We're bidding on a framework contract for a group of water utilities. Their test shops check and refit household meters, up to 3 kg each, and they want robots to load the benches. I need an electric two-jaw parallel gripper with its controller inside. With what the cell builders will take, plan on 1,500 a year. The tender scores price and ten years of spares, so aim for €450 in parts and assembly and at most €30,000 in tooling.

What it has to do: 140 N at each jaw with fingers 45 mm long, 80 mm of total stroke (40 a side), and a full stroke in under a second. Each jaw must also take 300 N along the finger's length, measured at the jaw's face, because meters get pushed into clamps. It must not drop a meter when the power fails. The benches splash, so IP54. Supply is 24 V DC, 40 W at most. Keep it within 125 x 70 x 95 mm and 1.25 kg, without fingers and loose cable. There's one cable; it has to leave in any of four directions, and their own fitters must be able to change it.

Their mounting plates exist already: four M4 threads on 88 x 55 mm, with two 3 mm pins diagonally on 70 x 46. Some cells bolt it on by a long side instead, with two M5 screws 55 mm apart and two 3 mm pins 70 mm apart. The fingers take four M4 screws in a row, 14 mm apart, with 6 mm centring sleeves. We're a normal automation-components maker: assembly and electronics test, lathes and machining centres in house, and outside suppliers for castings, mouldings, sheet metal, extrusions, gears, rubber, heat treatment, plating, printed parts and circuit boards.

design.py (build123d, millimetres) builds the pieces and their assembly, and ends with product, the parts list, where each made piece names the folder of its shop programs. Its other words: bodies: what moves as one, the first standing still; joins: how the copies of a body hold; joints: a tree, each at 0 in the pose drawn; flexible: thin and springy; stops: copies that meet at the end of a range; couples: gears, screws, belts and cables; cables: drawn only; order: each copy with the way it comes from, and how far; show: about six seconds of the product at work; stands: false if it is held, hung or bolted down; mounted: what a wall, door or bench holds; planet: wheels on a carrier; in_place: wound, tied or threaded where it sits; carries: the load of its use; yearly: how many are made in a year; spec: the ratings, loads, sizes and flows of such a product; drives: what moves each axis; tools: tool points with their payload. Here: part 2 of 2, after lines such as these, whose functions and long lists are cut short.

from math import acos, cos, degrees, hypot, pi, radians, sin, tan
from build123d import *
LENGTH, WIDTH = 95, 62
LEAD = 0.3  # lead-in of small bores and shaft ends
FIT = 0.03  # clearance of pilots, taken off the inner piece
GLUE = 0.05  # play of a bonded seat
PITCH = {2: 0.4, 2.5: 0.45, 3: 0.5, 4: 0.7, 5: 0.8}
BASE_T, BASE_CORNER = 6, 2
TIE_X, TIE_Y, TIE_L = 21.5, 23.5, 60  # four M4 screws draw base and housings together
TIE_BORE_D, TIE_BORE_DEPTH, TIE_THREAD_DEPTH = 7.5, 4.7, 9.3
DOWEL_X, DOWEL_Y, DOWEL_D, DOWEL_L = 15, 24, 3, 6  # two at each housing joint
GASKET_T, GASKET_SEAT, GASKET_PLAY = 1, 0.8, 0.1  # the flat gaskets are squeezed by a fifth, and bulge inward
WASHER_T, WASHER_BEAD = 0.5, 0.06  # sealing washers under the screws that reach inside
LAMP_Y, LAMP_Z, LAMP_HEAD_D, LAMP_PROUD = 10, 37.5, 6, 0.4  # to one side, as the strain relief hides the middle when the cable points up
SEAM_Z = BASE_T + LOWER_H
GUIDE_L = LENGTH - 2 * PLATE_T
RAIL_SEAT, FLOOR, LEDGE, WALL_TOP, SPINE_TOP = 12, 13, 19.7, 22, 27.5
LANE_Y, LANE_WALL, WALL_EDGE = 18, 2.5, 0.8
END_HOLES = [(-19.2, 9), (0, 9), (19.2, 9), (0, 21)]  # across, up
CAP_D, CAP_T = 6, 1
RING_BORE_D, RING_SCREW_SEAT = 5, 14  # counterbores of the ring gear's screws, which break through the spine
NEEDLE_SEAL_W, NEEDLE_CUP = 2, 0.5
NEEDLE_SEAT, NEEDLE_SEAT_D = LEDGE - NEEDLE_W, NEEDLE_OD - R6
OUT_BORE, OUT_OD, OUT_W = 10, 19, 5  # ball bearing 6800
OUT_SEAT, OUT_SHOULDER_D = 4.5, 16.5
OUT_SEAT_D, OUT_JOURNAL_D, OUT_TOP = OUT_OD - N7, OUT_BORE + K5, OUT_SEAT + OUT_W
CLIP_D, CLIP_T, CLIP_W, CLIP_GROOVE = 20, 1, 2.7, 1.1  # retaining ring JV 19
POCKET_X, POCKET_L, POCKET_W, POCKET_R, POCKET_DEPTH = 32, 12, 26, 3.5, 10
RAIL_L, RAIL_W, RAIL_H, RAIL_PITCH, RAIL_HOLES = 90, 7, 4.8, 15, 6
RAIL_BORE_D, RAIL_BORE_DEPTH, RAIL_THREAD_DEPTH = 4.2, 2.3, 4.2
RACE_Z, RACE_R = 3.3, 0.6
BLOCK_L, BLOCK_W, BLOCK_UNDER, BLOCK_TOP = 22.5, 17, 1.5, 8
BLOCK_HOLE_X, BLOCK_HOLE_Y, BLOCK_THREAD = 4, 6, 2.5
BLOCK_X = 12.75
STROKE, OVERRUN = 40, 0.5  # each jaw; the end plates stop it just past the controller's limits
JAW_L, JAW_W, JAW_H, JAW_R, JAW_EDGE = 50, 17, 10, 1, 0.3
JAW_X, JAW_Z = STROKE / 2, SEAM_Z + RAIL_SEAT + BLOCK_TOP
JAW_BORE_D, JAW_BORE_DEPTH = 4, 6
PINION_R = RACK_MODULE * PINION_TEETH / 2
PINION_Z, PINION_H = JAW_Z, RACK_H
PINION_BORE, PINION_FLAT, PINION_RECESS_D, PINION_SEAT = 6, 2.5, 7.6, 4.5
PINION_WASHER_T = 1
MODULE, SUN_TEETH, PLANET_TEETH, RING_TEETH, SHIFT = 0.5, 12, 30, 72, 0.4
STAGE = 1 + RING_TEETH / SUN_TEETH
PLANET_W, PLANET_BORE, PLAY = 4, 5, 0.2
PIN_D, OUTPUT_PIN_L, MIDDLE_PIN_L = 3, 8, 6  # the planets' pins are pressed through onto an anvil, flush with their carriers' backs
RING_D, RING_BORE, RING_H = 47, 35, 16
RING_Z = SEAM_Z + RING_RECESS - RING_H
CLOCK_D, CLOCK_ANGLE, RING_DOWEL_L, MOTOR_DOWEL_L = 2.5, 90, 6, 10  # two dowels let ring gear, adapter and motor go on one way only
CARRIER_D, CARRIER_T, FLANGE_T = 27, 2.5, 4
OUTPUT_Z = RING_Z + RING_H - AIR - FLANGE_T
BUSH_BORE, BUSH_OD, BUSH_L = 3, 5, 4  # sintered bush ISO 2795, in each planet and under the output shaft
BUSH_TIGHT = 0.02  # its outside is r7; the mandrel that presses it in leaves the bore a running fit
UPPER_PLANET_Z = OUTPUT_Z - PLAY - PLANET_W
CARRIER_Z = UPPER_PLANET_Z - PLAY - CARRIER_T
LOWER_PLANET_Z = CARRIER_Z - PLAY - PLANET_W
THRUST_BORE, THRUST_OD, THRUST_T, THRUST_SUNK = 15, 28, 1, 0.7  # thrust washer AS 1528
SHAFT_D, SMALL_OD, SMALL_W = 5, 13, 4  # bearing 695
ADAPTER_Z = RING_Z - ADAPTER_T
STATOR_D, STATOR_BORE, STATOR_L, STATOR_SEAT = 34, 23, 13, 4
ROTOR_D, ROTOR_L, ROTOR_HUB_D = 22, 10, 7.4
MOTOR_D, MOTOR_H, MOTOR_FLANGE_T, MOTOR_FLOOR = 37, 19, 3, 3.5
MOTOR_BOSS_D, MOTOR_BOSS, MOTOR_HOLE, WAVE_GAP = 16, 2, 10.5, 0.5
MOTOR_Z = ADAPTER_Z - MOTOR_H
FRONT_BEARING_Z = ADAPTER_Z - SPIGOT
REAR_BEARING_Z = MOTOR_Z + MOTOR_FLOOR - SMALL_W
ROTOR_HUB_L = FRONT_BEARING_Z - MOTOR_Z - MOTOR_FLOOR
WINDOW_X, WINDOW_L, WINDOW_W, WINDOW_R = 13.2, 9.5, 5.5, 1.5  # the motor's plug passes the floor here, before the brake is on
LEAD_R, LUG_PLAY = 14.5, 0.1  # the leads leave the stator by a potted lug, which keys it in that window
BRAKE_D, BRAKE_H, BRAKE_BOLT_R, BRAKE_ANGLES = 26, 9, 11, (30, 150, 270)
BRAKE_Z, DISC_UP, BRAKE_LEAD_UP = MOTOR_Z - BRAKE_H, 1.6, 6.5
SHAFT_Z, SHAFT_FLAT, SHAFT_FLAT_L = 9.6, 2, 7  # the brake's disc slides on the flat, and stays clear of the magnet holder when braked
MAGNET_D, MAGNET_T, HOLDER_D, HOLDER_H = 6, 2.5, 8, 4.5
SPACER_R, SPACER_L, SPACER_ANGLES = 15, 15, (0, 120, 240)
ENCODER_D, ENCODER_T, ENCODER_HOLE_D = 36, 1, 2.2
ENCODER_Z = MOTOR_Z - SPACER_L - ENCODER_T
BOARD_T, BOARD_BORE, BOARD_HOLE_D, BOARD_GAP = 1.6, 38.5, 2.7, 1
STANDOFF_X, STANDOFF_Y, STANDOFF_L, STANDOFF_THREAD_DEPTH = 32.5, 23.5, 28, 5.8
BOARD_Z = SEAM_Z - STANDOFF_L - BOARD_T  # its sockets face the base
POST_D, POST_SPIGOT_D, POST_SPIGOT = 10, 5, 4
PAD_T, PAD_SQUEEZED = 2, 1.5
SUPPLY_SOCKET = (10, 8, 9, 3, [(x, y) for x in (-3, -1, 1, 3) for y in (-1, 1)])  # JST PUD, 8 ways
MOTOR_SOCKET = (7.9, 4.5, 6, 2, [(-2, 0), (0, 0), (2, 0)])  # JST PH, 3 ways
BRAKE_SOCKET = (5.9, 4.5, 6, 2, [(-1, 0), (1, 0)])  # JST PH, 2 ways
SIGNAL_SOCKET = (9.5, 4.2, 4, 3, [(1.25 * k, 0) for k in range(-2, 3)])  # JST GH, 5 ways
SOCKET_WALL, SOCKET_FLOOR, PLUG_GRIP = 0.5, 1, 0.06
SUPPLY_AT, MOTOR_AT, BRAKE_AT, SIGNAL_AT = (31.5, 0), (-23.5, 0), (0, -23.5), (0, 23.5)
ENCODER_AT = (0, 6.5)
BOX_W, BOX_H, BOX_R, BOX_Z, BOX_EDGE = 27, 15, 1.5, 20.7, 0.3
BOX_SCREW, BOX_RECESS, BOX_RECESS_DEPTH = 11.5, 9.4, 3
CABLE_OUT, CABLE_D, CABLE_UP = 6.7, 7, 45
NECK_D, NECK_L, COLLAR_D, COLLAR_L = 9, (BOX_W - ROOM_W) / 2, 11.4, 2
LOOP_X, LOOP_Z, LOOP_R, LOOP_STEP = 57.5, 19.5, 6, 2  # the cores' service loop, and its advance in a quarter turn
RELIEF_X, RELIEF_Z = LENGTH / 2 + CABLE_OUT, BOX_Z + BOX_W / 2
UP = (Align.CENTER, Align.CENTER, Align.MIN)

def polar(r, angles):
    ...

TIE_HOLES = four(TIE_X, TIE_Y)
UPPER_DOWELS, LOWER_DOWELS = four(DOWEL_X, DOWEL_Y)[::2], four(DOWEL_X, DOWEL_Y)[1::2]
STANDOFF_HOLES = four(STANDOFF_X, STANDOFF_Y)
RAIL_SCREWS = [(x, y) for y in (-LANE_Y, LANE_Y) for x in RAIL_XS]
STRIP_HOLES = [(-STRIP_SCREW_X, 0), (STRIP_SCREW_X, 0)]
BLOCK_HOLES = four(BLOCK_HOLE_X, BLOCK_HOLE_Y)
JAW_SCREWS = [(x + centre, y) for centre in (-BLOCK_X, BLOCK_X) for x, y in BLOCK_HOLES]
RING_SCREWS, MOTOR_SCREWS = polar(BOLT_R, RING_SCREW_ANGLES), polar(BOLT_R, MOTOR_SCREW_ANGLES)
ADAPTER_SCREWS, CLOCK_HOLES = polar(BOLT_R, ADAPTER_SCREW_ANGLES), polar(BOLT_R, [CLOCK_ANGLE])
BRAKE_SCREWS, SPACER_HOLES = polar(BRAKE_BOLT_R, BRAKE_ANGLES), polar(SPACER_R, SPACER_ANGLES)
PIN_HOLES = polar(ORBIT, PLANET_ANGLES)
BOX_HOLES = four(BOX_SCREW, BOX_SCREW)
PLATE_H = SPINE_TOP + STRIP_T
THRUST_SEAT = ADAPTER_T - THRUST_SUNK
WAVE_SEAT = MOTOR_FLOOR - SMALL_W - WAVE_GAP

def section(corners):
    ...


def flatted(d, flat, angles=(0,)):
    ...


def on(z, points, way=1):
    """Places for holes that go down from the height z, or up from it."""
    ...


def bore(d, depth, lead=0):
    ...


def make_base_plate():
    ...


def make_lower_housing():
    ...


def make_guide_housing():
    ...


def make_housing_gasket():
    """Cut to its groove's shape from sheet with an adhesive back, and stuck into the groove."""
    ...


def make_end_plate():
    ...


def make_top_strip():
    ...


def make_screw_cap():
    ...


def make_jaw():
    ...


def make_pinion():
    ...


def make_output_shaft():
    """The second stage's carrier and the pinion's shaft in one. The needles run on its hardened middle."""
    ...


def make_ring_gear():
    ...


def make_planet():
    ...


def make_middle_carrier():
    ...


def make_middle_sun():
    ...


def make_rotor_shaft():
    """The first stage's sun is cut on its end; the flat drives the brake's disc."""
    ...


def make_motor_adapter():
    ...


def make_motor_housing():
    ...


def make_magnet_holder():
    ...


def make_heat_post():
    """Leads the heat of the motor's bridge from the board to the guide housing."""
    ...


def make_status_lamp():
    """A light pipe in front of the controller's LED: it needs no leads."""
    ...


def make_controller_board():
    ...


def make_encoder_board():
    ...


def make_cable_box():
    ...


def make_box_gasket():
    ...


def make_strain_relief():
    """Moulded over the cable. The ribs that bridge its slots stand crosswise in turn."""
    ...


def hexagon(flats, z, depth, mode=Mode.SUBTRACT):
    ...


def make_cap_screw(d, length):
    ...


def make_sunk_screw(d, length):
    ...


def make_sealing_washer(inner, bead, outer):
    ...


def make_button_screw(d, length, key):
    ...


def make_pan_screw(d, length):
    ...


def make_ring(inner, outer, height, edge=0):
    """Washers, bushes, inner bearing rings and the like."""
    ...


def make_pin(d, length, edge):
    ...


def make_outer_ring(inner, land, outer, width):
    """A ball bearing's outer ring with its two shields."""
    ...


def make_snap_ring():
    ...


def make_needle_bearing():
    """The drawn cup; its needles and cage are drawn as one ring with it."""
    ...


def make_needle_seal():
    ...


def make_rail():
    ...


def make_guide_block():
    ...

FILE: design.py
def make_stator():
    with BuildPart() as stator:
        add(make_ring(STATOR_BORE, STATOR_D - GLUE, STATOR_L, LEAD))
        with BuildSketch():
            with Locations((-WINDOW_X, 0)):
                RectangleRounded(WINDOW_W - 2 * LUG_PLAY, WINDOW_L - 2 * LUG_PLAY, WINDOW_R - LUG_PLAY)
            split(bisect_by=Plane.YZ.offset(-WINDOW_X), keep=Keep.BOTTOM)
        extrude(amount=-STATOR_SEAT)
    return stator.part


def make_rotor():
    end = (ROTOR_HUB_L - ROTOR_L) / 2
    with BuildPart() as rotor:
        Cylinder(ROTOR_HUB_D / 2, ROTOR_HUB_L, align=UP)
        with Locations((0, 0, end)):
            Cylinder(ROTOR_D / 2, ROTOR_L, align=UP)
        with on(ROTOR_HUB_L, [(0, 0)]):
            bore(SHAFT_D + GLUE, ROTOR_HUB_L, LEAD)
    return rotor.part


def make_brake_body():
    """End plate, spacer ring, armature and magnet body, from below; the spigot of the motor housing centres it."""
    seat = BRAKE_H - MOTOR_BOSS - PLAY
    with BuildPart() as brake:
        revolve(section([
            (9, 0, 0), (BRAKE_D, 0, LEAD), (BRAKE_D, 2.8, 0), (BRAKE_D - 0.6, 2.8, 0), (BRAKE_D - 0.6, 4, 0), (BRAKE_D, 4, 0), (BRAKE_D, BRAKE_H, LEAD),
            (MOTOR_BOSS_D, BRAKE_H, LEAD), (MOTOR_BOSS_D, seat, 0), (9, seat, 0), (9, DISC_UP + 1.3, 0), (18.6, DISC_UP + 1.3, 0),
            (18.6, DISC_UP - 0.1, 0), (9, DISC_UP - 0.1, 0)]))
        with on(BRAKE_H, BRAKE_SCREWS):
            bore(2.2, BRAKE_H)
    return brake.part


def make_brake_disc():
    with BuildPart() as disc:
        Cylinder(9, 1.2, align=UP)
        Cylinder(4, 4, align=UP)
        extrude(flatted(SHAFT_D + 0.02, SHAFT_FLAT + 0.01), 4, mode=Mode.SUBTRACT)
    return disc.part


def make_standoff(size, flats, length, stud):
    """Hexagon spacer with a tapped hole below and a stud on top."""
    with BuildPart() as standoff:
        hexagon(flats, 0, length, Mode.ADD)
        Cylinder(size / 2, length + stud, align=UP)
        with on(0, [(0, 0)], -1):
            bore(size, 6)
    return standoff.part


def make_socket(length, width, height, out, contacts):
    with BuildPart() as socket:
        Box(length, width, height, align=UP)
        with Locations((0, 0, SOCKET_FLOOR)):
            Box(length - 2 * SOCKET_WALL, width - 2 * SOCKET_WALL, height, align=UP, mode=Mode.SUBTRACT)
            Box(2, width, height, align=(Align.CENTER, Align.MIN, Align.MIN), mode=Mode.SUBTRACT)  # keyway
    return socket.part


def make_plug(length, width, height, out, contacts):
    with BuildPart() as plug:
        with Locations((0, 0, SOCKET_FLOOR)):
            Box(length - 2 * SOCKET_WALL + PLUG_GRIP, width - 2 * SOCKET_WALL, height - SOCKET_FLOOR, align=UP)
            Box(1.8, width / 2, height - SOCKET_FLOOR, align=(Align.CENTER, Align.MIN, Align.MIN))  # key
        with Locations((0, 0, height)):
            Box(length, width, out, align=UP)
        with on(height + out, contacts):
            bore(0.7 * (contacts[-1][0] - contacts[0][0]) / (len({x for x, y in contacts}) - 1), 1)
    return plug.part


# ---- Places
def facing(x, y, z, way):
    """On an end face: the piece's z points out of it, and its y up."""
    return Plane((way * x, way * y, z), x_dir=(0, way, 0), z_dir=(way, 0, 0)).location


def hanging(x, y, z, turn=0):
    return Location((x, y, z), (180, 0, turn))


def turned(degrees_):
    return Location((0, 0, 0), (0, 0, degrees_))


SIDES = (turned(0), turned(180))
SUPPLY_PLACE = facing(*SUPPLY_AT, BOARD_Z - SUPPLY_SOCKET[1] / 2, 1) * turned(180)
MOTOR_PLACE, BRAKE_PLACE = hanging(*MOTOR_AT, BOARD_Z, 90), hanging(*BRAKE_AT, BOARD_Z)
SIGNAL_PLACE = hanging(*SIGNAL_AT, BOARD_Z)
ENCODER_PLACE = Plane((*ENCODER_AT, ENCODER_Z + ENCODER_T + SIGNAL_SOCKET[1] / 2), x_dir=(-1, 0, 0), z_dir=(0, 1, 0)).location

if __name__ == "__main__":
    gasket, end_plate, jaw, planet = make_housing_gasket(), make_end_plate(), make_jaw(), make_planet()
    rail, block, dowel, cap = make_rail(), make_guide_block(), make_pin(DOWEL_D, DOWEL_L, LEAD), make_screw_cap()
    m2x6, m2x12, m2x16 = (make_cap_screw(2, length) for length in (6, 12, 16))
    m25x6, m25x12, m25x16 = (make_cap_screw(2.5, length) for length in (6, 12, 16))
    tie, pan_screw, plate_screw, strip_screw = make_cap_screw(4, TIE_L), make_pan_screw(2, 4), make_sunk_screw(2.5, 6), make_sunk_screw(3, 8)
    tie_seal, ring_seal = make_sealing_washer(4.1, 5.4, 7), make_sealing_washer(2.6, 3.7, 4.8)
    bush = make_ring(BUSH_BORE + FIT, BUSH_OD + BUSH_TIGHT, BUSH_L, 0.2)
    output_pin, middle_pin = make_pin(PIN_D, OUTPUT_PIN_L, LEAD), make_pin(PIN_D, MIDDLE_PIN_L, LEAD)
    small_inner, small_outer = make_ring(SHAFT_D, 7.6, SMALL_W, 0.2), make_outer_ring(7.7, 10.4, SMALL_OD, SMALL_W)
    standoff, spacer = make_standoff(2.5, 4.5, STANDOFF_L, 5), make_standoff(2, 3, SPACER_L, 3)
    signal_plug = make_plug(*SIGNAL_SOCKET)
    assembly = Compound(children=[
        Location((0, 0, 0)) * make_base_plate(),  # Base plate-1
        Location((0, 0, BASE_T)) * make_lower_housing(),  # Lower housing-1
        Location((0, 0, SEAM_Z)) * make_guide_housing(),  # Guide housing-1
        *[Location((0, 0, z)) * gasket for z in (SEAM_Z + GASKET_SEAT - GASKET_T, BASE_T - GASKET_SEAT)],  # Housing gasket
        *[Location((x, y, z - DOWEL_L / 2)) * dowel for z, holes in ((SEAM_Z, UPPER_DOWELS), (BASE_T, LOWER_DOWELS)) for x, y in holes],  # Dowel
        *[hanging(x, y, TIE_BORE_DEPTH) * tie_seal for x, y in TIE_HOLES],  # Sealing washer
        *[hanging(x, y, TIE_BORE_DEPTH - WASHER_T) * tie for x, y in TIE_HOLES],  # Tie screw
        *[facing(GUIDE_L / 2, 0, SEAM_Z, way) * end_plate for way in (1, -1)],  # End plate
        *[facing(LENGTH / 2, y, SEAM_Z + z, way) * plate_screw for way in (1, -1) for y, z in END_HOLES],  # Plate screw
        *[facing(LENGTH / 2, y, SEAM_Z + z, way) * cap for way in (1, -1) for y, z in END_HOLES],  # Screw cap
        Location((0, 0, SEAM_Z + SPINE_TOP)) * make_top_strip(),  # Top strip-1
        *[Location((x, y, SEAM_Z + PLATE_H)) * strip_screw for x, y in STRIP_HOLES],  # Strip screw
        *[Location((0, y, SEAM_Z + RAIL_SEAT)) * rail for y in (-LANE_Y, LANE_Y)],  # Rail
        *[Location((x, y, SEAM_Z + RAIL_SEAT + RAIL_H - RAIL_BORE_DEPTH)) * m2x6 for x, y in RAIL_SCREWS],  # Rail screw
        *[side * Location((JAW_X + x, -LANE_Y, SEAM_Z + RAIL_SEAT)) * block for side in SIDES for x in (-BLOCK_X, BLOCK_X)],  # Guide block
        *[side * Location((JAW_X, -LANE_Y, JAW_Z)) * jaw for side in SIDES],  # Jaw
        *[side * Location((JAW_X + x, y - LANE_Y, JAW_Z + JAW_H - JAW_BORE_DEPTH)) * m2x6 for side in SIDES for x, y in JAW_SCREWS],  # Jaw screw
        Location((0, 0, PINION_Z)) * make_pinion(),  # Pinion-1
        Location((0, 0, PINION_Z + PINION_SEAT)) * make_ring(3.2, 7, PINION_WASHER_T),  # Pinion washer-1
        Location((0, 0, PINION_Z + PINION_SEAT + PINION_WASHER_T)) * make_button_screw(3, 6, 2),  # Pinion screw-1
        Location((0, 0, SEAM_Z + NEEDLE_SEAT)) * make_needle_bearing(),  # Needle bearing-1
        Location((0, 0, SEAM_Z + LEDGE - NEEDLE_SEAL_W)) * make_needle_seal(),  # Shaft seal-1
        Location((0, 0, SEAM_Z + OUT_SEAT)) * make_outer_ring(13, 16.1, OUT_OD, OUT_W),  # Output bearing outer ring-1
        Location((0, 0, SEAM_Z + OUT_SEAT)) * make_ring(OUT_BORE, 12.9, OUT_W, 0.2),  # Output bearing inner ring-1
        Location((0, 0, SEAM_Z + OUT_SEAT - CLIP_T)) * make_snap_ring(),  # Snap ring-1
        Location((0, 0, OUTPUT_Z)) * make_output_shaft(),  # Output shaft-1
        Location((0, 0, RING_Z)) * make_ring_gear(),  # Ring gear-1
        Location((*CLOCK_HOLES[0], RING_Z + RING_H - RING_DOWEL_L / 2)) * make_pin(CLOCK_D, RING_DOWEL_L, 0.25),  # Ring dowel-1
        *[Location((x, y, SEAM_Z + RING_SCREW_SEAT)) * ring_seal for x, y in RING_SCREWS],  # Ring screw seal
        *[Location((x, y, SEAM_Z + RING_SCREW_SEAT + WASHER_T)) * m25x16 for x, y in RING_SCREWS],  # Ring screw
        *[Location((x, y, OUTPUT_Z + FLANGE_T - OUTPUT_PIN_L)) * output_pin for x, y in PIN_HOLES],  # Output pin
        *[Location((x, y, CARRIER_Z + CARRIER_T - MIDDLE_PIN_L)) * middle_pin for x, y in PIN_HOLES],  # Planet pin
        *[Location((x, y, z), (0, 0, 180 / PLANET_TEETH)) * planet for z in (UPPER_PLANET_Z, LOWER_PLANET_Z) for x, y in PIN_HOLES],  # Planet
        *[Location((x, y, z)) * bush for z in (UPPER_PLANET_Z, LOWER_PLANET_Z) for x, y in PIN_HOLES],  # Bush
        Location((0, 0, OUTPUT_Z)) * bush,  # Bush-7
        Location((0, 0, CARRIER_Z)) * make_middle_carrier(),  # Middle carrier-1
        Location((0, 0, CARRIER_Z)) * make_middle_sun(),  # Middle sun-1
        Location((0, 0, ADAPTER_Z + THRUST_SEAT)) * make_ring(THRUST_BORE, THRUST_OD, THRUST_T, 0.1),  # Thrust washer-1
        Location((0, 0, ADAPTER_Z)) * make_motor_adapter(),  # Motor adapter-1
        Location((0, 0, MOTOR_Z)) * make_motor_housing(),  # Motor housing-1
        *[hanging(x, y, ADAPTER_Z - MOTOR_FLANGE_T) * m25x12 for x, y in MOTOR_SCREWS],  # Motor screw
        *[hanging(x, y, ADAPTER_Z - MOTOR_FLANGE_T) * m2x6 for x, y in ADAPTER_SCREWS],  # Adapter screw
        Location((*CLOCK_HOLES[0], ADAPTER_Z - MOTOR_FLANGE_T)) * make_pin(CLOCK_D, MOTOR_DOWEL_L, 0.25),  # Motor dowel-1
        Location((0, 0, MOTOR_Z + STATOR_SEAT)) * make_stator(),  # Stator-1
        Location((0, 0, MOTOR_Z + MOTOR_FLOOR)) * make_rotor(),  # Rotor-1
        Location((0, 0, SHAFT_Z)) * make_rotor_shaft(),  # Rotor shaft-1
        *[Location((0, 0, z)) * small_outer for z in (FRONT_BEARING_Z, REAR_BEARING_Z)],  # Motor bearing outer ring
        *[Location((0, 0, z)) * small_inner for z in (FRONT_BEARING_Z, REAR_BEARING_Z)],  # Motor bearing inner ring
        Location((0, 0, MOTOR_Z + WAVE_SEAT)) * make_ring(MOTOR_HOLE, SMALL_OD - 0.4, WAVE_GAP + 0.2),  # Wave washer-1
        Location((0, 0, BRAKE_Z)) * make_brake_body(),  # Brake body-1
        Location((0, 0, BRAKE_Z + DISC_UP)) * make_brake_disc(),  # Brake disc-1
        *[hanging(x, y, BRAKE_Z) * m2x12 for x, y in BRAKE_SCREWS],  # Brake screw
        Location((0, 0, SHAFT_Z - MAGNET_T)) * make_magnet_holder(),  # Magnet holder-1
        Location((0, 0, SHAFT_Z - MAGNET_T)) * make_pin(MAGNET_D, MAGNET_T, 0.15),  # Encoder magnet-1
        *[Location((x, y, MOTOR_Z - SPACER_L)) * spacer for x, y in SPACER_HOLES],  # Encoder spacer
        Location((0, 0, ENCODER_Z)) * make_encoder_board(),  # Encoder board-1
        *[hanging(x, y, ENCODER_Z) * pan_screw for x, y in SPACER_HOLES],  # Encoder screw
        *[Location((x, y, SEAM_Z - STANDOFF_L)) * standoff for x, y in STANDOFF_HOLES],  # Standoff
        hanging(0, 0, BOARD_Z + BOARD_T) * make_controller_board(),  # Controller board-1
        *[hanging(x, y, BOARD_Z) * m25x6 for x, y in STANDOFF_HOLES],  # Board screw
        Location((-POCKET_X, 0, BOARD_Z + BOARD_T + PAD_SQUEEZED)) * make_heat_post(),  # Heat post-1
        Location((-POCKET_X, 0, BOARD_Z + BOARD_T)) * make_pin(POST_D, PAD_T, 0),  # Thermal pad-1
        SUPPLY_PLACE * make_socket(*SUPPLY_SOCKET),  # Supply socket-1
        SUPPLY_PLACE * make_plug(*SUPPLY_SOCKET),  # Supply plug-1
        MOTOR_PLACE * make_socket(*MOTOR_SOCKET),  # Motor socket-1
        MOTOR_PLACE * make_plug(*MOTOR_SOCKET),  # Motor plug-1
        BRAKE_PLACE * make_socket(*BRAKE_SOCKET),  # Brake socket-1
        BRAKE_PLACE * make_plug(*BRAKE_SOCKET),  # Brake plug-1
        SIGNAL_PLACE * make_socket(*SIGNAL_SOCKET),  # Signal socket-1
        ENCODER_PLACE * make_socket(*SIGNAL_SOCKET),  # Encoder socket-1
        *[place * signal_plug for place in (SIGNAL_PLACE, ENCODER_PLACE)],  # Signal plug
        facing(LENGTH / 2, LAMP_Y, LAMP_Z, 1) * make_status_lamp(),  # Status lamp-1
        facing(LENGTH / 2, 0, BOX_Z, 1) * make_cable_box(),  # Cable box-1
        facing(LENGTH / 2 + GASKET_SEAT - GASKET_T, 0, BOX_Z, 1) * make_box_gasket(),  # Box gasket-1
        *[facing(LENGTH / 2 + BOX_H - BOX_RECESS_DEPTH, y, BOX_Z + z, 1) * m2x16 for y, z in BOX_HOLES],  # Box screw
        Location((RELIEF_X, 0, RELIEF_Z)) * make_strain_relief(),  # Strain relief-1
        Location((RELIEF_X, 0, RELIEF_Z - NECK_L - COLLAR_L)) * make_pin(CABLE_D, CABLE_UP + NECK_L + COLLAR_L, 0),  # Cable-1
    ])


def copies(name, last, first=1):
    return [f"{name}-{k}" for k in range(first, last + 1)]


def put(names, way, travel):
    return {"put": names if isinstance(names, list) else [names], "from": way, "travel": travel}


def made(name, material, finish):
    return {name: {"folder": name.lower().replace(" ", "_"), "material": material, "finish": finish}}


def thread(male, d, start, end):
    return {"male": male, "d": d, "pitch": PITCH[d], "from": start, "to": end}


def hinge(name, carrier, body, at):
    return {"name": name, "type": "hinge", "on": carrier, "moves": body, "at": at, "axis": [0, 0, 1]}


def mouths(place, socket):
    """Where the cores leave a plug."""
    length, width, height, out, contacts = socket
    return [list((place * Location((x, y, height + out))).position) for x, y in contacts]


def core(d, colour, *points):
    return {"d": d, "finish": f"{colour} plastic", "through": [["frame", list(at), list(way)] for at, way in points]}


def service_loop(column, row):
    """A core's places in the box, a quarter turn apart."""
    turns = [-90 * k for k in range(6)]
    return [((LOOP_X - LOOP_STEP * k + column, y, LOOP_Z + z), (-LOOP_STEP / (pi / 2), z, -y)) for k, (y, z) in enumerate(polar(LOOP_R + row, turns))]


ABOVE, BELOW, RIGHT, LEFT, BEHIND, FRONT = [0, 0, 1], [0, 0, -1], [1, 0, 0], [-1, 0, 0], [0, 1, 0], [0, -1, 0]
BLACK, BLACK_STEEL = "#343336 anodised", "blackened steel"
ALUMINIUM, TOUGH, CASE = "aluminium 6061-T6", "alloy steel 42CrMo4", "case-hardening steel 16MnCr5"
GUIDE_UNIT = "miniature ball guide MGN7C, rail 90 long with two preloaded blocks"
MOTOR_UNIT = "frameless slotless servo motor 34 x 13, 24 V 25 W, 0.05 N m rated, 0.1 N m peak, 4800 rpm"
BRAKE_UNIT = "spring-applied brake 26 x 9, 24 V 3 W, 0.1 N m"
NEEDLE_UNIT = "drawn cup needle bearing HK0810-RS, 8 x 12 x 10, greased, with an NBR lip seal"
TRAVEL = [-STROKE - OVERRUN, OVERRUN]
PLANET_ZS = [UPPER_PLANET_Z] * 3 + [LOWER_PLANET_Z] * 3
CARRIERS = ["pinion"] * 3 + ["middle carrier"] * 3
CORE_COLOURS = ("red", "black", "green", "blue", "white", "brown", "yellow", "orange")

# The cable's cores are 70 long and lie in a loop, so that the box can be turned, or laid aside to reach the plug
SUPPLY_CORES = [
    core(1, colour, ((RELIEF_X + 0.55 * y, row, RELIEF_Z - NECK_L - COLLAR_L), BELOW), *service_loop(0.55 * y, row),
         ((x + 4 + row, 0.55 * y - 3.5, z - 4.5), ABOVE), ((x, y, z), LEFT))
    for colour, row, (x, y, z) in zip(CORE_COLOURS, (0.55, -0.55) * 4, mouths(SUPPLY_PLACE, SUPPLY_SOCKET))]
MOTOR_LEADS = [
    core(1.1, colour, ((-LEAD_R, y, MOTOR_Z), BELOW), ((-LEAD_R, y, z - 4), BELOW), (((x - LEAD_R) / 2, y, z - 4 + (x + LEAD_R) / 2), LEFT), ((x, y, z - 4), ABOVE), ((x, y, z), ABOVE))
    for colour, (x, y, z) in zip(("yellow", "green", "blue"), mouths(MOTOR_PLACE, MOTOR_SOCKET))]
BRAKE_LEADS = [
    core(0.9, colour, ((x, -BRAKE_D / 2, BRAKE_Z + BRAKE_LEAD_UP), (0, -1, -0.7)), ((x, y + 4, z - 4), FRONT), ((x, y, z), ABOVE))
    for colour, (x, y, z) in zip(("red", "black"), mouths(BRAKE_PLACE, BRAKE_SOCKET))]
ENCODER_LEADS = [
    core(0.7, colour, (start, BEHIND), ((x, y, start[2] + y - start[1]), ABOVE), ((x, y, z), ABOVE))
    for colour, start, (x, y, z) in zip(("green", "yellow", "white", "black", "red"), mouths(ENCODER_PLACE, SIGNAL_SOCKET)[::-1], mouths(SIGNAL_PLACE, SIGNAL_SOCKET))]

product = {
    "name": "Electric parallel gripper 140 N, 80 mm stroke",
    "yearly": 1500,
    "pieces": {
        **made("Base plate", ALUMINIUM, BLACK),
        **made("Lower housing", "aluminium 6063-T6", BLACK),
        **made("Guide housing", ALUMINIUM, BLACK),
        **made("End plate", ALUMINIUM, BLACK),
        **made("Top strip", ALUMINIUM, BLACK),
        **made("Screw cap", "aluminium 5052-H32", "aluminium"),
        **made("Cable box", ALUMINIUM, BLACK),
        **made("Jaw", TOUGH, BLACK_STEEL),
        **made("Pinion", CASE, BLACK_STEEL),
        **made("Output shaft", TOUGH, "steel"),
        **made("Ring gear", TOUGH, "steel"),
        **made("Planet", CASE, "steel"),
        **made("Middle carrier", "steel C45", "steel"),
        **made("Middle sun", CASE, "steel"),
        **made("Rotor shaft", CASE, "steel"),
        **made("Motor adapter", ALUMINIUM, "aluminium"),
        **made("Motor housing", ALUMINIUM, "aluminium"),
        **made("Magnet holder", "brass C360", "brass"),
        **made("Heat post", ALUMINIUM, "aluminium"),
        **made("Status lamp", "acrylic", "clear"),
        **made("Housing gasket", "rubber NBR", "black rubber"),
        **made("Box gasket", "rubber NBR", "black rubber"),
        **made("Strain relief", "TPU", "#343336 plastic"),
        **made("Controller board", "FR4", "green plastic"),
        **made("Encoder board", "FR4", "green plastic"),
        "Rail": {"bought": GUIDE_UNIT, "material": "stainless steel 420", "finish": "stainless steel", "grams": 20},
        "Guide block": {"bought": GUIDE_UNIT, "material": "stainless steel 420", "finish": "stainless steel", "grams": 10,
                        "threads": [thread(False, 2, [x, y, BLOCK_TOP], [x, y, BLOCK_TOP - BLOCK_THREAD]) for x, y in BLOCK_HOLES]},
        "Stator": {"bought": MOTOR_UNIT, "material": "copper", "finish": "copper", "grams": 38},
        "Rotor": {"bought": MOTOR_UNIT, "material": "steel", "finish": "nickel", "grams": 26},
        "Brake body": {"bought": BRAKE_UNIT, "material": "steel", "finish": "zinc steel", "grams": 23},
        "Brake disc": {"bought": BRAKE_UNIT, "material": "steel", "finish": "brown plastic", "grams": 2},
        "Output bearing outer ring": {"bought": "BEARING 6800"},
        "Output bearing inner ring": {"bought": "BEARING 6800"},
        "Needle bearing": {"bought": NEEDLE_UNIT, "material": "steel", "finish": "steel", "grams": 2.8},
        "Motor bearing outer ring": {"bought": "BEARING 695"},
        "Motor bearing inner ring": {"bought": "BEARING 695"},
        "Snap ring": {"bought": "inverted retaining ring for bores JV 19 x 1", "material": "spring steel", "finish": BLACK_STEEL, "grams": 1, "flexible": True},
        # The wave washer is 0.15 thick and 1.2 high when free; it is drawn flat and 0.2 into its bearing
        "Wave washer": {"bought": "wave spring washer for 13 mm bearings, 12.6 x 10.5", "material": "spring steel", "finish": BLACK_STEEL, "grams": 0.05, "flexible": True},
        # The shaft seal and both sealing washers have a steel core in their rubber
        "Shaft seal": {"bought": NEEDLE_UNIT, "material": "rubber NBR", "finish": "black rubber", "grams": 0.2},
        "Sealing washer": {"bought": "sealing washer M4, 4.1 x 7 x 0.5, NBR-coated steel with a bead", "material": "rubber NBR", "finish": "black rubber", "grams": 0.07},
        "Ring screw seal": {"bought": "sealing washer M2.5, 2.6 x 4.8 x 0.5, NBR-coated steel with a bead", "material": "rubber NBR", "finish": "black rubber", "grams": 0.04},
        "Bush": {"bought": "sintered bronze bush 3x5x4, oiled", "material": "sintered bronze", "finish": "bronze", "grams": 0.35},
        "Thrust washer": {"bought": "hardened thrust washer AS 1528", "material": "spring steel", "finish": "steel", "grams": 3.3},
        "Encoder magnet": {"bought": "MAGNET 6x2.5"},  # magnetised across its diameter
        "Dowel": {"bought": "ISO2338 3x6"},
        "Ring dowel": {"bought": "ISO2338 2.5x6"},
        "Motor dowel": {"bought": "ISO2338 2.5x10"},
        "Output pin": {"bought": "hardened dowel pin ISO 8734 3x8", "material": "bearing steel 100Cr6", "finish": "steel", "grams": 0.44},
        "Planet pin": {"bought": "hardened dowel pin ISO 8734 3x6", "material": "bearing steel 100Cr6", "finish": "steel", "grams": 0.33},
        "Tie screw": {"bought": "ISO4762 M4x60"},
        "Plate screw": {"bought": "ISO10642 M2.5x6"},
        "Strip screw": {"bought": "ISO10642 M3x8", "finish": BLACK_STEEL},
        "Rail screw": {"bought": "ISO4762 M2x6"},
        "Jaw screw": {"bought": "ISO4762 M2x6"},
        "Pinion screw": {"bought": "ISO7380 M3x6"},
        "Pinion washer": {"bought": "hardened washer 3.2 x 7 x 1", "material": "steel", "finish": BLACK_STEEL, "grams": 0.24},
        "Ring screw": {"bought": "ISO4762 M2.5x16"},
        "Motor screw": {"bought": "ISO4762 M2.5x12"},
        "Adapter screw": {"bought": "ISO4762 M2x6"},
        "Brake screw": {"bought": "ISO4762 M2x12"},
        "Encoder screw": {"bought": "ISO7045 M2x4"},
        "Board screw": {"bought": "ISO4762 M2.5x6"},
        "Box screw": {"bought": "ISO4762 M2x16", "finish": BLACK_STEEL},
        "Standoff": {"bought": "hexagon spacer M2.5 x 28, male-female", "material": "aluminium", "finish": "aluminium", "grams": 1.3,
                     "threads": [thread(False, 2.5, [0, 0, 0], [0, 0, 6]), thread(True, 2.5, [0, 0, STANDOFF_L], [0, 0, STANDOFF_L + 5])]},
        "Encoder spacer": {"bought": "hexagon spacer M2 x 15, male-female", "material": "brass", "finish": "brass", "grams": 0.9,
                           "threads": [thread(False, 2, [0, 0, 0], [0, 0, 6]), thread(True, 2, [0, 0, SPACER_L], [0, 0, SPACER_L + 3])]},
        "Thermal pad": {"bought": "self-adhesive thermal gap pad 10 x 2, 3 W/mK", "material": "silicone", "finish": "light blue plastic", "grams": 0.45},
        # Sockets and plugs are drawn as plain keyed housings, without their contacts and latches
        **{name: {"bought": what, "material": "PA6", "finish": "white plastic", "grams": grams} for name, what, grams in (
            ("Supply socket", "header JST S08B-PUDSS-1, 3 A", 0.8), ("Supply plug", "crimp housing JST PUDP-08V-S, 3 A", 0.7),
            ("Motor socket", "header JST B3B-PH-K, 2 A", 0.2), ("Motor plug", "crimp housing JST PHR-3, 2 A", 0.2),
            ("Brake socket", "header JST B2B-PH-K, 2 A", 0.15), ("Brake plug", "crimp housing JST PHR-2, 2 A", 0.15),
            ("Signal socket", "header JST BM05B-GHS-TBT, 1 A", 0.2), ("Encoder socket", "header JST SM05B-GHS-TB, 1 A", 0.2),
            ("Signal plug", "crimp housing JST GHR-05V-S, 1 A", 0.15))},
        # The cable runs on to the robot's controller, where its shield is earthed; only its first 45 mm are drawn
        "Cable": {"bought": "shielded PUR cable 8 x 0.25 mm2, 7 mm", "material": "TPU", "finish": "#343336 plastic", "grams": 3.5},
    },
    "bodies": {
        "frame": [],
        "front jaw": ["Jaw-1", *copies("Guide block", 2), *copies("Jaw screw", 8)],
        "rear jaw": ["Jaw-2", *copies("Guide block", 4, 3), *copies("Jaw screw", 16, 9)],
        "pinion": ["Pinion-1", "Pinion washer-1", "Pinion screw-1", "Output shaft-1", "Bush-7", "Output bearing inner ring-1", *copies("Output pin", 3)],
        "middle carrier": ["Middle carrier-1", "Middle sun-1", *copies("Planet pin", 3)],
        "rotor": ["Rotor shaft-1", "Rotor-1", "Brake disc-1", "Magnet holder-1", "Encoder magnet-1", *copies("Motor bearing inner ring", 2)],
        **{f"planet {k}": [f"Planet-{k}", f"Bush-{k}"] for k in range(1, 7)},
    },
    "joins": [
        *[[name, "Guide housing-1", "press"] for name in (*copies("Dowel", 2), "Output bearing outer ring-1", "Needle bearing-1")],
        *[[name, "Base plate-1", "press"] for name in copies("Dowel", 4, 3)],
        *[[name, "Output shaft-1", "press"] for name in (*copies("Output pin", 3), "Output bearing inner ring-1", "Bush-7")],
        *[[name, "Middle carrier-1", "press"] for name in (*copies("Planet pin", 3), "Middle sun-1")],
        ["Ring dowel-1", "Ring gear-1", "press"],
        ["Motor dowel-1", "Motor housing-1", "press"],
        ["Shaft seal-1", "Needle bearing-1", "press"],
        ["Housing gasket-1", "Guide housing-1", "glue"],  # by its adhesive back
        ["Housing gasket-2", "Base plate-1", "glue"],
        *[[name, "Rotor shaft-1", "press"] for name in copies("Motor bearing inner ring", 2)],
        *[[f"Bush-{k}", f"Planet-{k}", "press"] for k in range(1, 7)],
        *[[f"Screw cap-{k}", f"Plate screw-{k}", "glue"] for k in range(1, 9)],  # a spot of soft glue, so that it can be prised off
        ["Pinion-1", "Output shaft-1", "glue"],  # medium retaining compound takes up the play on the flats
        ["Pinion screw-1", "Output shaft-1", "glue"],  # thread locker; all other screws have it too, without a join
        ["Heat post-1", "Guide housing-1", "glue"],  # heat-conducting epoxy
        ["Motor bearing outer ring-1", "Motor adapter-1", "glue"],
        ["Motor bearing outer ring-2", "Motor housing-1", "glue"],
        ["Snap ring-1", "Guide housing-1", "snap"],
        ["Stator-1", "Motor housing-1", "glue"],
        ["Rotor-1", "Rotor shaft-1", "glue"],
        ["Magnet holder-1", "Rotor shaft-1", "glue"],
        ["Encoder magnet-1", "Magnet holder-1", "glue"],
        ["Thermal pad-1", "Heat post-1", "glue"],
        *[[f"{name} socket-1", "Controller board-1", "solder"] for name in ("Supply", "Motor", "Brake", "Signal")],
        ["Encoder socket-1", "Encoder board-1", "solder"],
        # The plugs are held by a latch or detent, and come out by hand
        *[[f"{name} plug-1", f"{name} socket-1", "press"] for name in ("Supply", "Motor", "Brake", "Signal")],
        ["Signal plug-2", "Encoder socket-1", "press"],
        ["Status lamp-1", "Lower housing-1", "glue"],  # sealant, all round its shank
        ["Strain relief-1", "Cable-1", "overmould"],
        ["Strain relief-1", "Cable box-1", "press"],
    ],

    "joints": [
        {"name": "grip", "type": "slide", "on": "frame", "moves": "front jaw", "at": [JAW_X, -LANE_Y, SEAM_Z + RAIL_SEAT + RACE_Z], "axis": RIGHT, "range": TRAVEL},
        {"name": "rear jaw", "type": "slide", "on": "frame", "moves": "rear jaw", "at": [-JAW_X, LANE_Y, SEAM_Z + RAIL_SEAT + RACE_Z], "axis": LEFT, "range": TRAVEL},
        hinge("pinion", "frame", "pinion", [0, 0, SEAM_Z + OUT_TOP]),
        hinge("middle carrier", "pinion", "middle carrier", [0, 0, OUTPUT_Z + BUSH_L / 2]),
        hinge("rotor", "frame", "rotor", [0, 0, FRONT_BEARING_Z]),
        *[hinge(f"planet {k + 1}", CARRIERS[k], f"planet {k + 1}", [*PIN_HOLES[k % 3], PLANET_ZS[k] + PLANET_W / 2]) for k in range(6)],
    ],
    "stops": [
        {"joint": "grip", "at": TRAVEL[1], "between": ["Jaw-1", "End plate-1"]},
        {"joint": "grip", "at": TRAVEL[0], "between": ["Jaw-1", "End plate-2"]},
        {"joint": "rear jaw", "at": TRAVEL[1], "between": ["Jaw-2", "End plate-2"]},
        {"joint": "rear jaw", "at": TRAVEL[0], "between": ["Jaw-2", "End plate-1"]},
    ],
    "couples": [
        {"follows": "pinion", "drive": "grip", "ratio": degrees(1 / PINION_R), "between": ["Pinion-1", "Jaw-1"]},
        {"follows": "rear jaw", "drive": "pinion", "ratio": radians(PINION_R), "between": ["Jaw-2", "Pinion-1"]},
        {"follows": "middle carrier", "drive": "pinion", "ratio": STAGE - 1, "between": ["Middle sun-1", "Planet-1"], "planet": True},
        {"follows": "rotor", "drive": "pinion", "ratio": STAGE**2, "between": ["Rotor shaft-1", "Planet-4"], "planet": True},
        *[{"follows": f"planet {k}", "drive": "pinion", "ratio": -RING_TEETH / PLANET_TEETH * (1 if k < 4 else STAGE),
           "between": [f"Planet-{k}", "Ring gear-1"], "planet": True} for k in range(1, 7)],
    ],
    # 0.05 N m x 49 x 0.78 efficiency on the pinion's 6 mm radius gives 159 N at each jaw; 4800 rpm gives 61 mm/s.
    # The controller limits the current, and so the force, to less than that. It ramps down ahead of its limits, and of the taught
    # place of the work: the motor's peak torque stops the jaws from full speed in 0.25 mm, half the overrun. It homes at 6 mm/s
    # and 40 N, where the rotor holds 2 mJ and the end plates are struck with 150 N.
    "drives": [{"joint": "grip", "by": ["Stator-1", "Rotor-1"], "rated": 140, "peak": 150, "speed": 60, "brake": True}],
    "tools": [{"on": "Jaw-1", "at": [JAW_X, -LANE_Y, JAW_Z + JAW_H], "payload_kg": 3}],
    # Rails: 24 V from the robot's supply, 0.7 A rated and 1.6 A peak, through the red and black cores to J1, fuse F1, diode D1, clamp D2
    #   and the soft start Q3 (0.8 A of inrush) to the store C1 and C16, 940 uF and 4 A of ripple; 3.3 V, 0.1 A, from the step-down converter U3.
    # Motor: three-phase bridge U2 (2.5 A peak) with a Kelvin-sensed shunt, J2, three leads, 1.2 A rated and 2 A peak.
    # Brake: switches Q1 and Q2 in series, J3, two leads, 0.125 A; the two-way clamp D4 lets the coil's current die fast.
    # Encoder: SSI inputs of the microcontroller U1, J4, five leads to the encoder board.
    # Status lamp: the LED D7, fed by U1, shines straight into the light pipe.
    # Bus: RS485 transceiver U4, which bears 70 V on its lines, and clamps D5 and D6; green (A) and blue (B) cores.
    # Inputs: two-way optocouplers U5 and U6. Outputs: short-circuit-proof high-side switches U7 and U8, limited to 0.2 A.
    #   They take the other four cores, and share the supply's 0 V, as no core is left for a common of their own.
    # Stop: the gripper has no button of its own. The cell's stop circuit cuts the 24 V; Q1, whose gate hangs on the inlet, opens at once,
    #   and the brake bites within 20 ms. Meanwhile the store feeds the 4.7 W of a full grip, for 30 ms at the least, and then the bridge dies.
    #   In that time U1 counts the rotor's turns on to standstill and saves them, so a held part is kept and the jaws' place is known at restart.
    "cables": [*SUPPLY_CORES, *MOTOR_LEADS, *BRAKE_LEADS, *ENCODER_LEADS],
    "order": [
        {"put": ["Guide housing-1"]},
        put(["Output bearing outer ring-1", "Output bearing inner ring-1"], BELOW, 15),
        put("Snap ring-1", BELOW, 10),
        {"group": "output", "steps": [{"put": ["Output shaft-1"]}, put(["Bush-7", *copies("Output pin", 3)], BELOW, 8)]},
        put("@output", BELOW, 30),  # a sleeve through the needle bearing's empty seat backs the inner ring, so the balls bear no pressing force
        put(["Needle bearing-1", "Shaft seal-1"], ABOVE, 20),  # over the shaft; the hollow mandrel's collar stops on the ledge
        put([*copies("Dowel", 2), "Heat post-1", "Housing gasket-1"], BELOW, 20),
        put("Pinion-1", ABOVE, 15),
        put("Pinion washer-1", ABOVE, 8),
        put("Pinion screw-1", ABOVE, 12),
        {"group": "ring", "steps": [{"put": ["Ring gear-1"]}, put("Ring dowel-1", ABOVE, 6)]},
        put("@ring", BELOW, 12),
        put(copies("Ring screw seal", 4), ABOVE, 15),
        put(copies("Ring screw", 4), ABOVE, 32),
        put(copies("Rail", 2), ABOVE, 18),  # each against its groove's outer flank
        put(copies("Rail screw", 12), ABOVE, 20),
        put(["Guide block-1"], RIGHT, 52),
        put(["Guide block-2"], RIGHT, 26),
        put(["Guide block-3"], LEFT, 52),
        put(["Guide block-4"], LEFT, 26),
        put(copies("Jaw", 2), ABOVE, 12),  # each is pushed outward, its shoulder against its blocks
        put(copies("Jaw screw", 16), ABOVE, 14),  # the pinion still turns freely, so the stroke is tried by hand
        put("End plate-1", RIGHT, 5),
        put(copies("Plate screw", 4), RIGHT, 8),
        put(copies("Screw cap", 4), RIGHT, 3),
        put("End plate-2", LEFT, 5),
        put(copies("Plate screw", 8, 5), LEFT, 8),
        put(copies("Screw cap", 8, 5), LEFT, 3),
        put("Top strip-1", ABOVE, 5),
        put(copies("Strip screw", 2), ABOVE, 10),
        *[{"group": f"planet {k}", "steps": [{"put": [f"Planet-{k}"]}, put(f"Bush-{k}", BELOW, 6)]} for k in range(1, 7)],
        *[put(f"@planet {k}", BELOW, 15) for k in (1, 2, 3)],  # all teeth are greased as they go in
        {"group": "first stage", "steps": [{"put": ["Middle carrier-1"]}, put("Middle sun-1", ABOVE, 5), put(copies("Planet pin", 3), BELOW, 5)]},
        put("@first stage", BELOW, 18),
        *[put(f"@planet {k}", BELOW, 8) for k in (4, 5, 6)],
        {"group": "rotor", "steps": [
            {"put": ["Rotor shaft-1"]},
            put(["Motor bearing outer ring-1", "Motor bearing inner ring-1"], BELOW, 35),
            put("Rotor-1", BELOW, 30),
            put(["Motor bearing outer ring-2", "Motor bearing inner ring-2"], BELOW, 15)]},
        {"group": "magnet", "steps": [{"put": ["Magnet holder-1"]}, put("Encoder magnet-1", BELOW, 5)]},
        {"group": "encoder", "steps": [{"put": ["Encoder board-1"]}, put("Encoder socket-1", ABOVE, 5)]},
        {"group": "motor", "steps": [
            {"put": ["Motor housing-1"]},
            put("Motor dowel-1", ABOVE, 6),
            put(["Stator-1", "Wave washer-1"], ABOVE, 25),  # the stator's plug goes ahead of it, through the window
            put("@rotor", ABOVE, 32),
            put("Motor adapter-1", ABOVE, 12),
            put(copies("Adapter screw", 2), BELOW, 24),
            put("Thrust washer-1", ABOVE, 8),
            put(["Brake body-1", "Brake disc-1"], BELOW, 12),
            put(copies("Brake screw", 3), BELOW, 15),
            put("@magnet", BELOW, 6),  # the magnet stops on the shaft's end; the flat is kept free of glue
            put(copies("Encoder spacer", 3), BELOW, 16),
            put("@encoder", BELOW, 8),
            put(copies("Encoder screw", 3), BELOW, 6),
            put("Signal plug-2", BEHIND, 10)]},
        put("@motor", BELOW, 22),
        put(copies("Motor screw", 4), BELOW, 40),
        put([*copies("Standoff", 4), "Thermal pad-1"], BELOW, 10),
        {"group": "controller", "steps": [
            {"put": ["Controller board-1"]},
            put([f"{name} socket-1" for name in ("Supply", "Motor", "Brake", "Signal")], BELOW, 5)]},
        put("@controller", BELOW, 28),
        put(copies("Board screw", 4), BELOW, 10),
        put(["Motor plug-1", "Brake plug-1", "Signal plug-1"], BELOW, 8),
        put("Lower housing-1", BELOW, 56),
        put("Status lamp-1", RIGHT, 16),
        {"group": "lead", "steps": [{"put": ["Cable-1"]}, {"put": ["Strain relief-1"], "in_place": "poured"}]},  # injection moulded over the cable
        {"group": "box", "steps": [{"put": ["Cable box-1"]}, put("@lead", LEFT, 15), put("Box gasket-1", LEFT, 4)]},
        put("Supply plug-1", RIGHT, 22),  # it comes crimped to the lead's cores, which reach while the box is held aside
        put("@box", RIGHT, 10),
        put(copies("Box screw", 4), RIGHT, 20),
        {"group": "base", "steps": [{"put": ["Base plate-1"]}, put([*copies("Dowel", 4, 3), "Housing gasket-2"], ABOVE, 6)]},
        put("@base", BELOW, 12),
        put(copies("Sealing washer", 4), BELOW, 6),
        put(copies("Tie screw", 4), BELOW, 66),
    ],
    "show": [
        {"move": {"grip": -STROKE}, "seconds": 1.2},
        {"light": True, "seconds": 0.5},
        {"move": {"grip": 0}, "seconds": 1.2},
        {"move": {"grip": -STROKE / 2}, "seconds": 0.7},
        {"move": {"grip": -STROKE}, "seconds": 1.2},
        {"move": {"grip": 0}, "seconds": 1.2},
    ],
    "carries": [{"on": ["Jaw-1"], "newtons": 300}, {"on": ["Jaw-2"], "newtons": 300}],
    "stands": False,
    "mounted": ["Base plate-1"],
    "spec": {
        "size": [LENGTH + CAP_T + BOX_H, WIDTH, JAW_Z + JAW_H],
        "grams": 1000,
        "volts": 24,
        "watts": 40,
        "ip": 54,
        "mates": [["Guide housing-1", "M5"], ["Jaw-1", "M4"]],
        "work": [{"drive": "grip", "by": "motor", "out": "rear jaw", "travel": STROKE, "newtons": 140, "rated": 318}],
        "loads": [{"joint": "grip", "newtons": 140}, {"joint": "pinion", "newton_metres": 1.7}],
    },
}
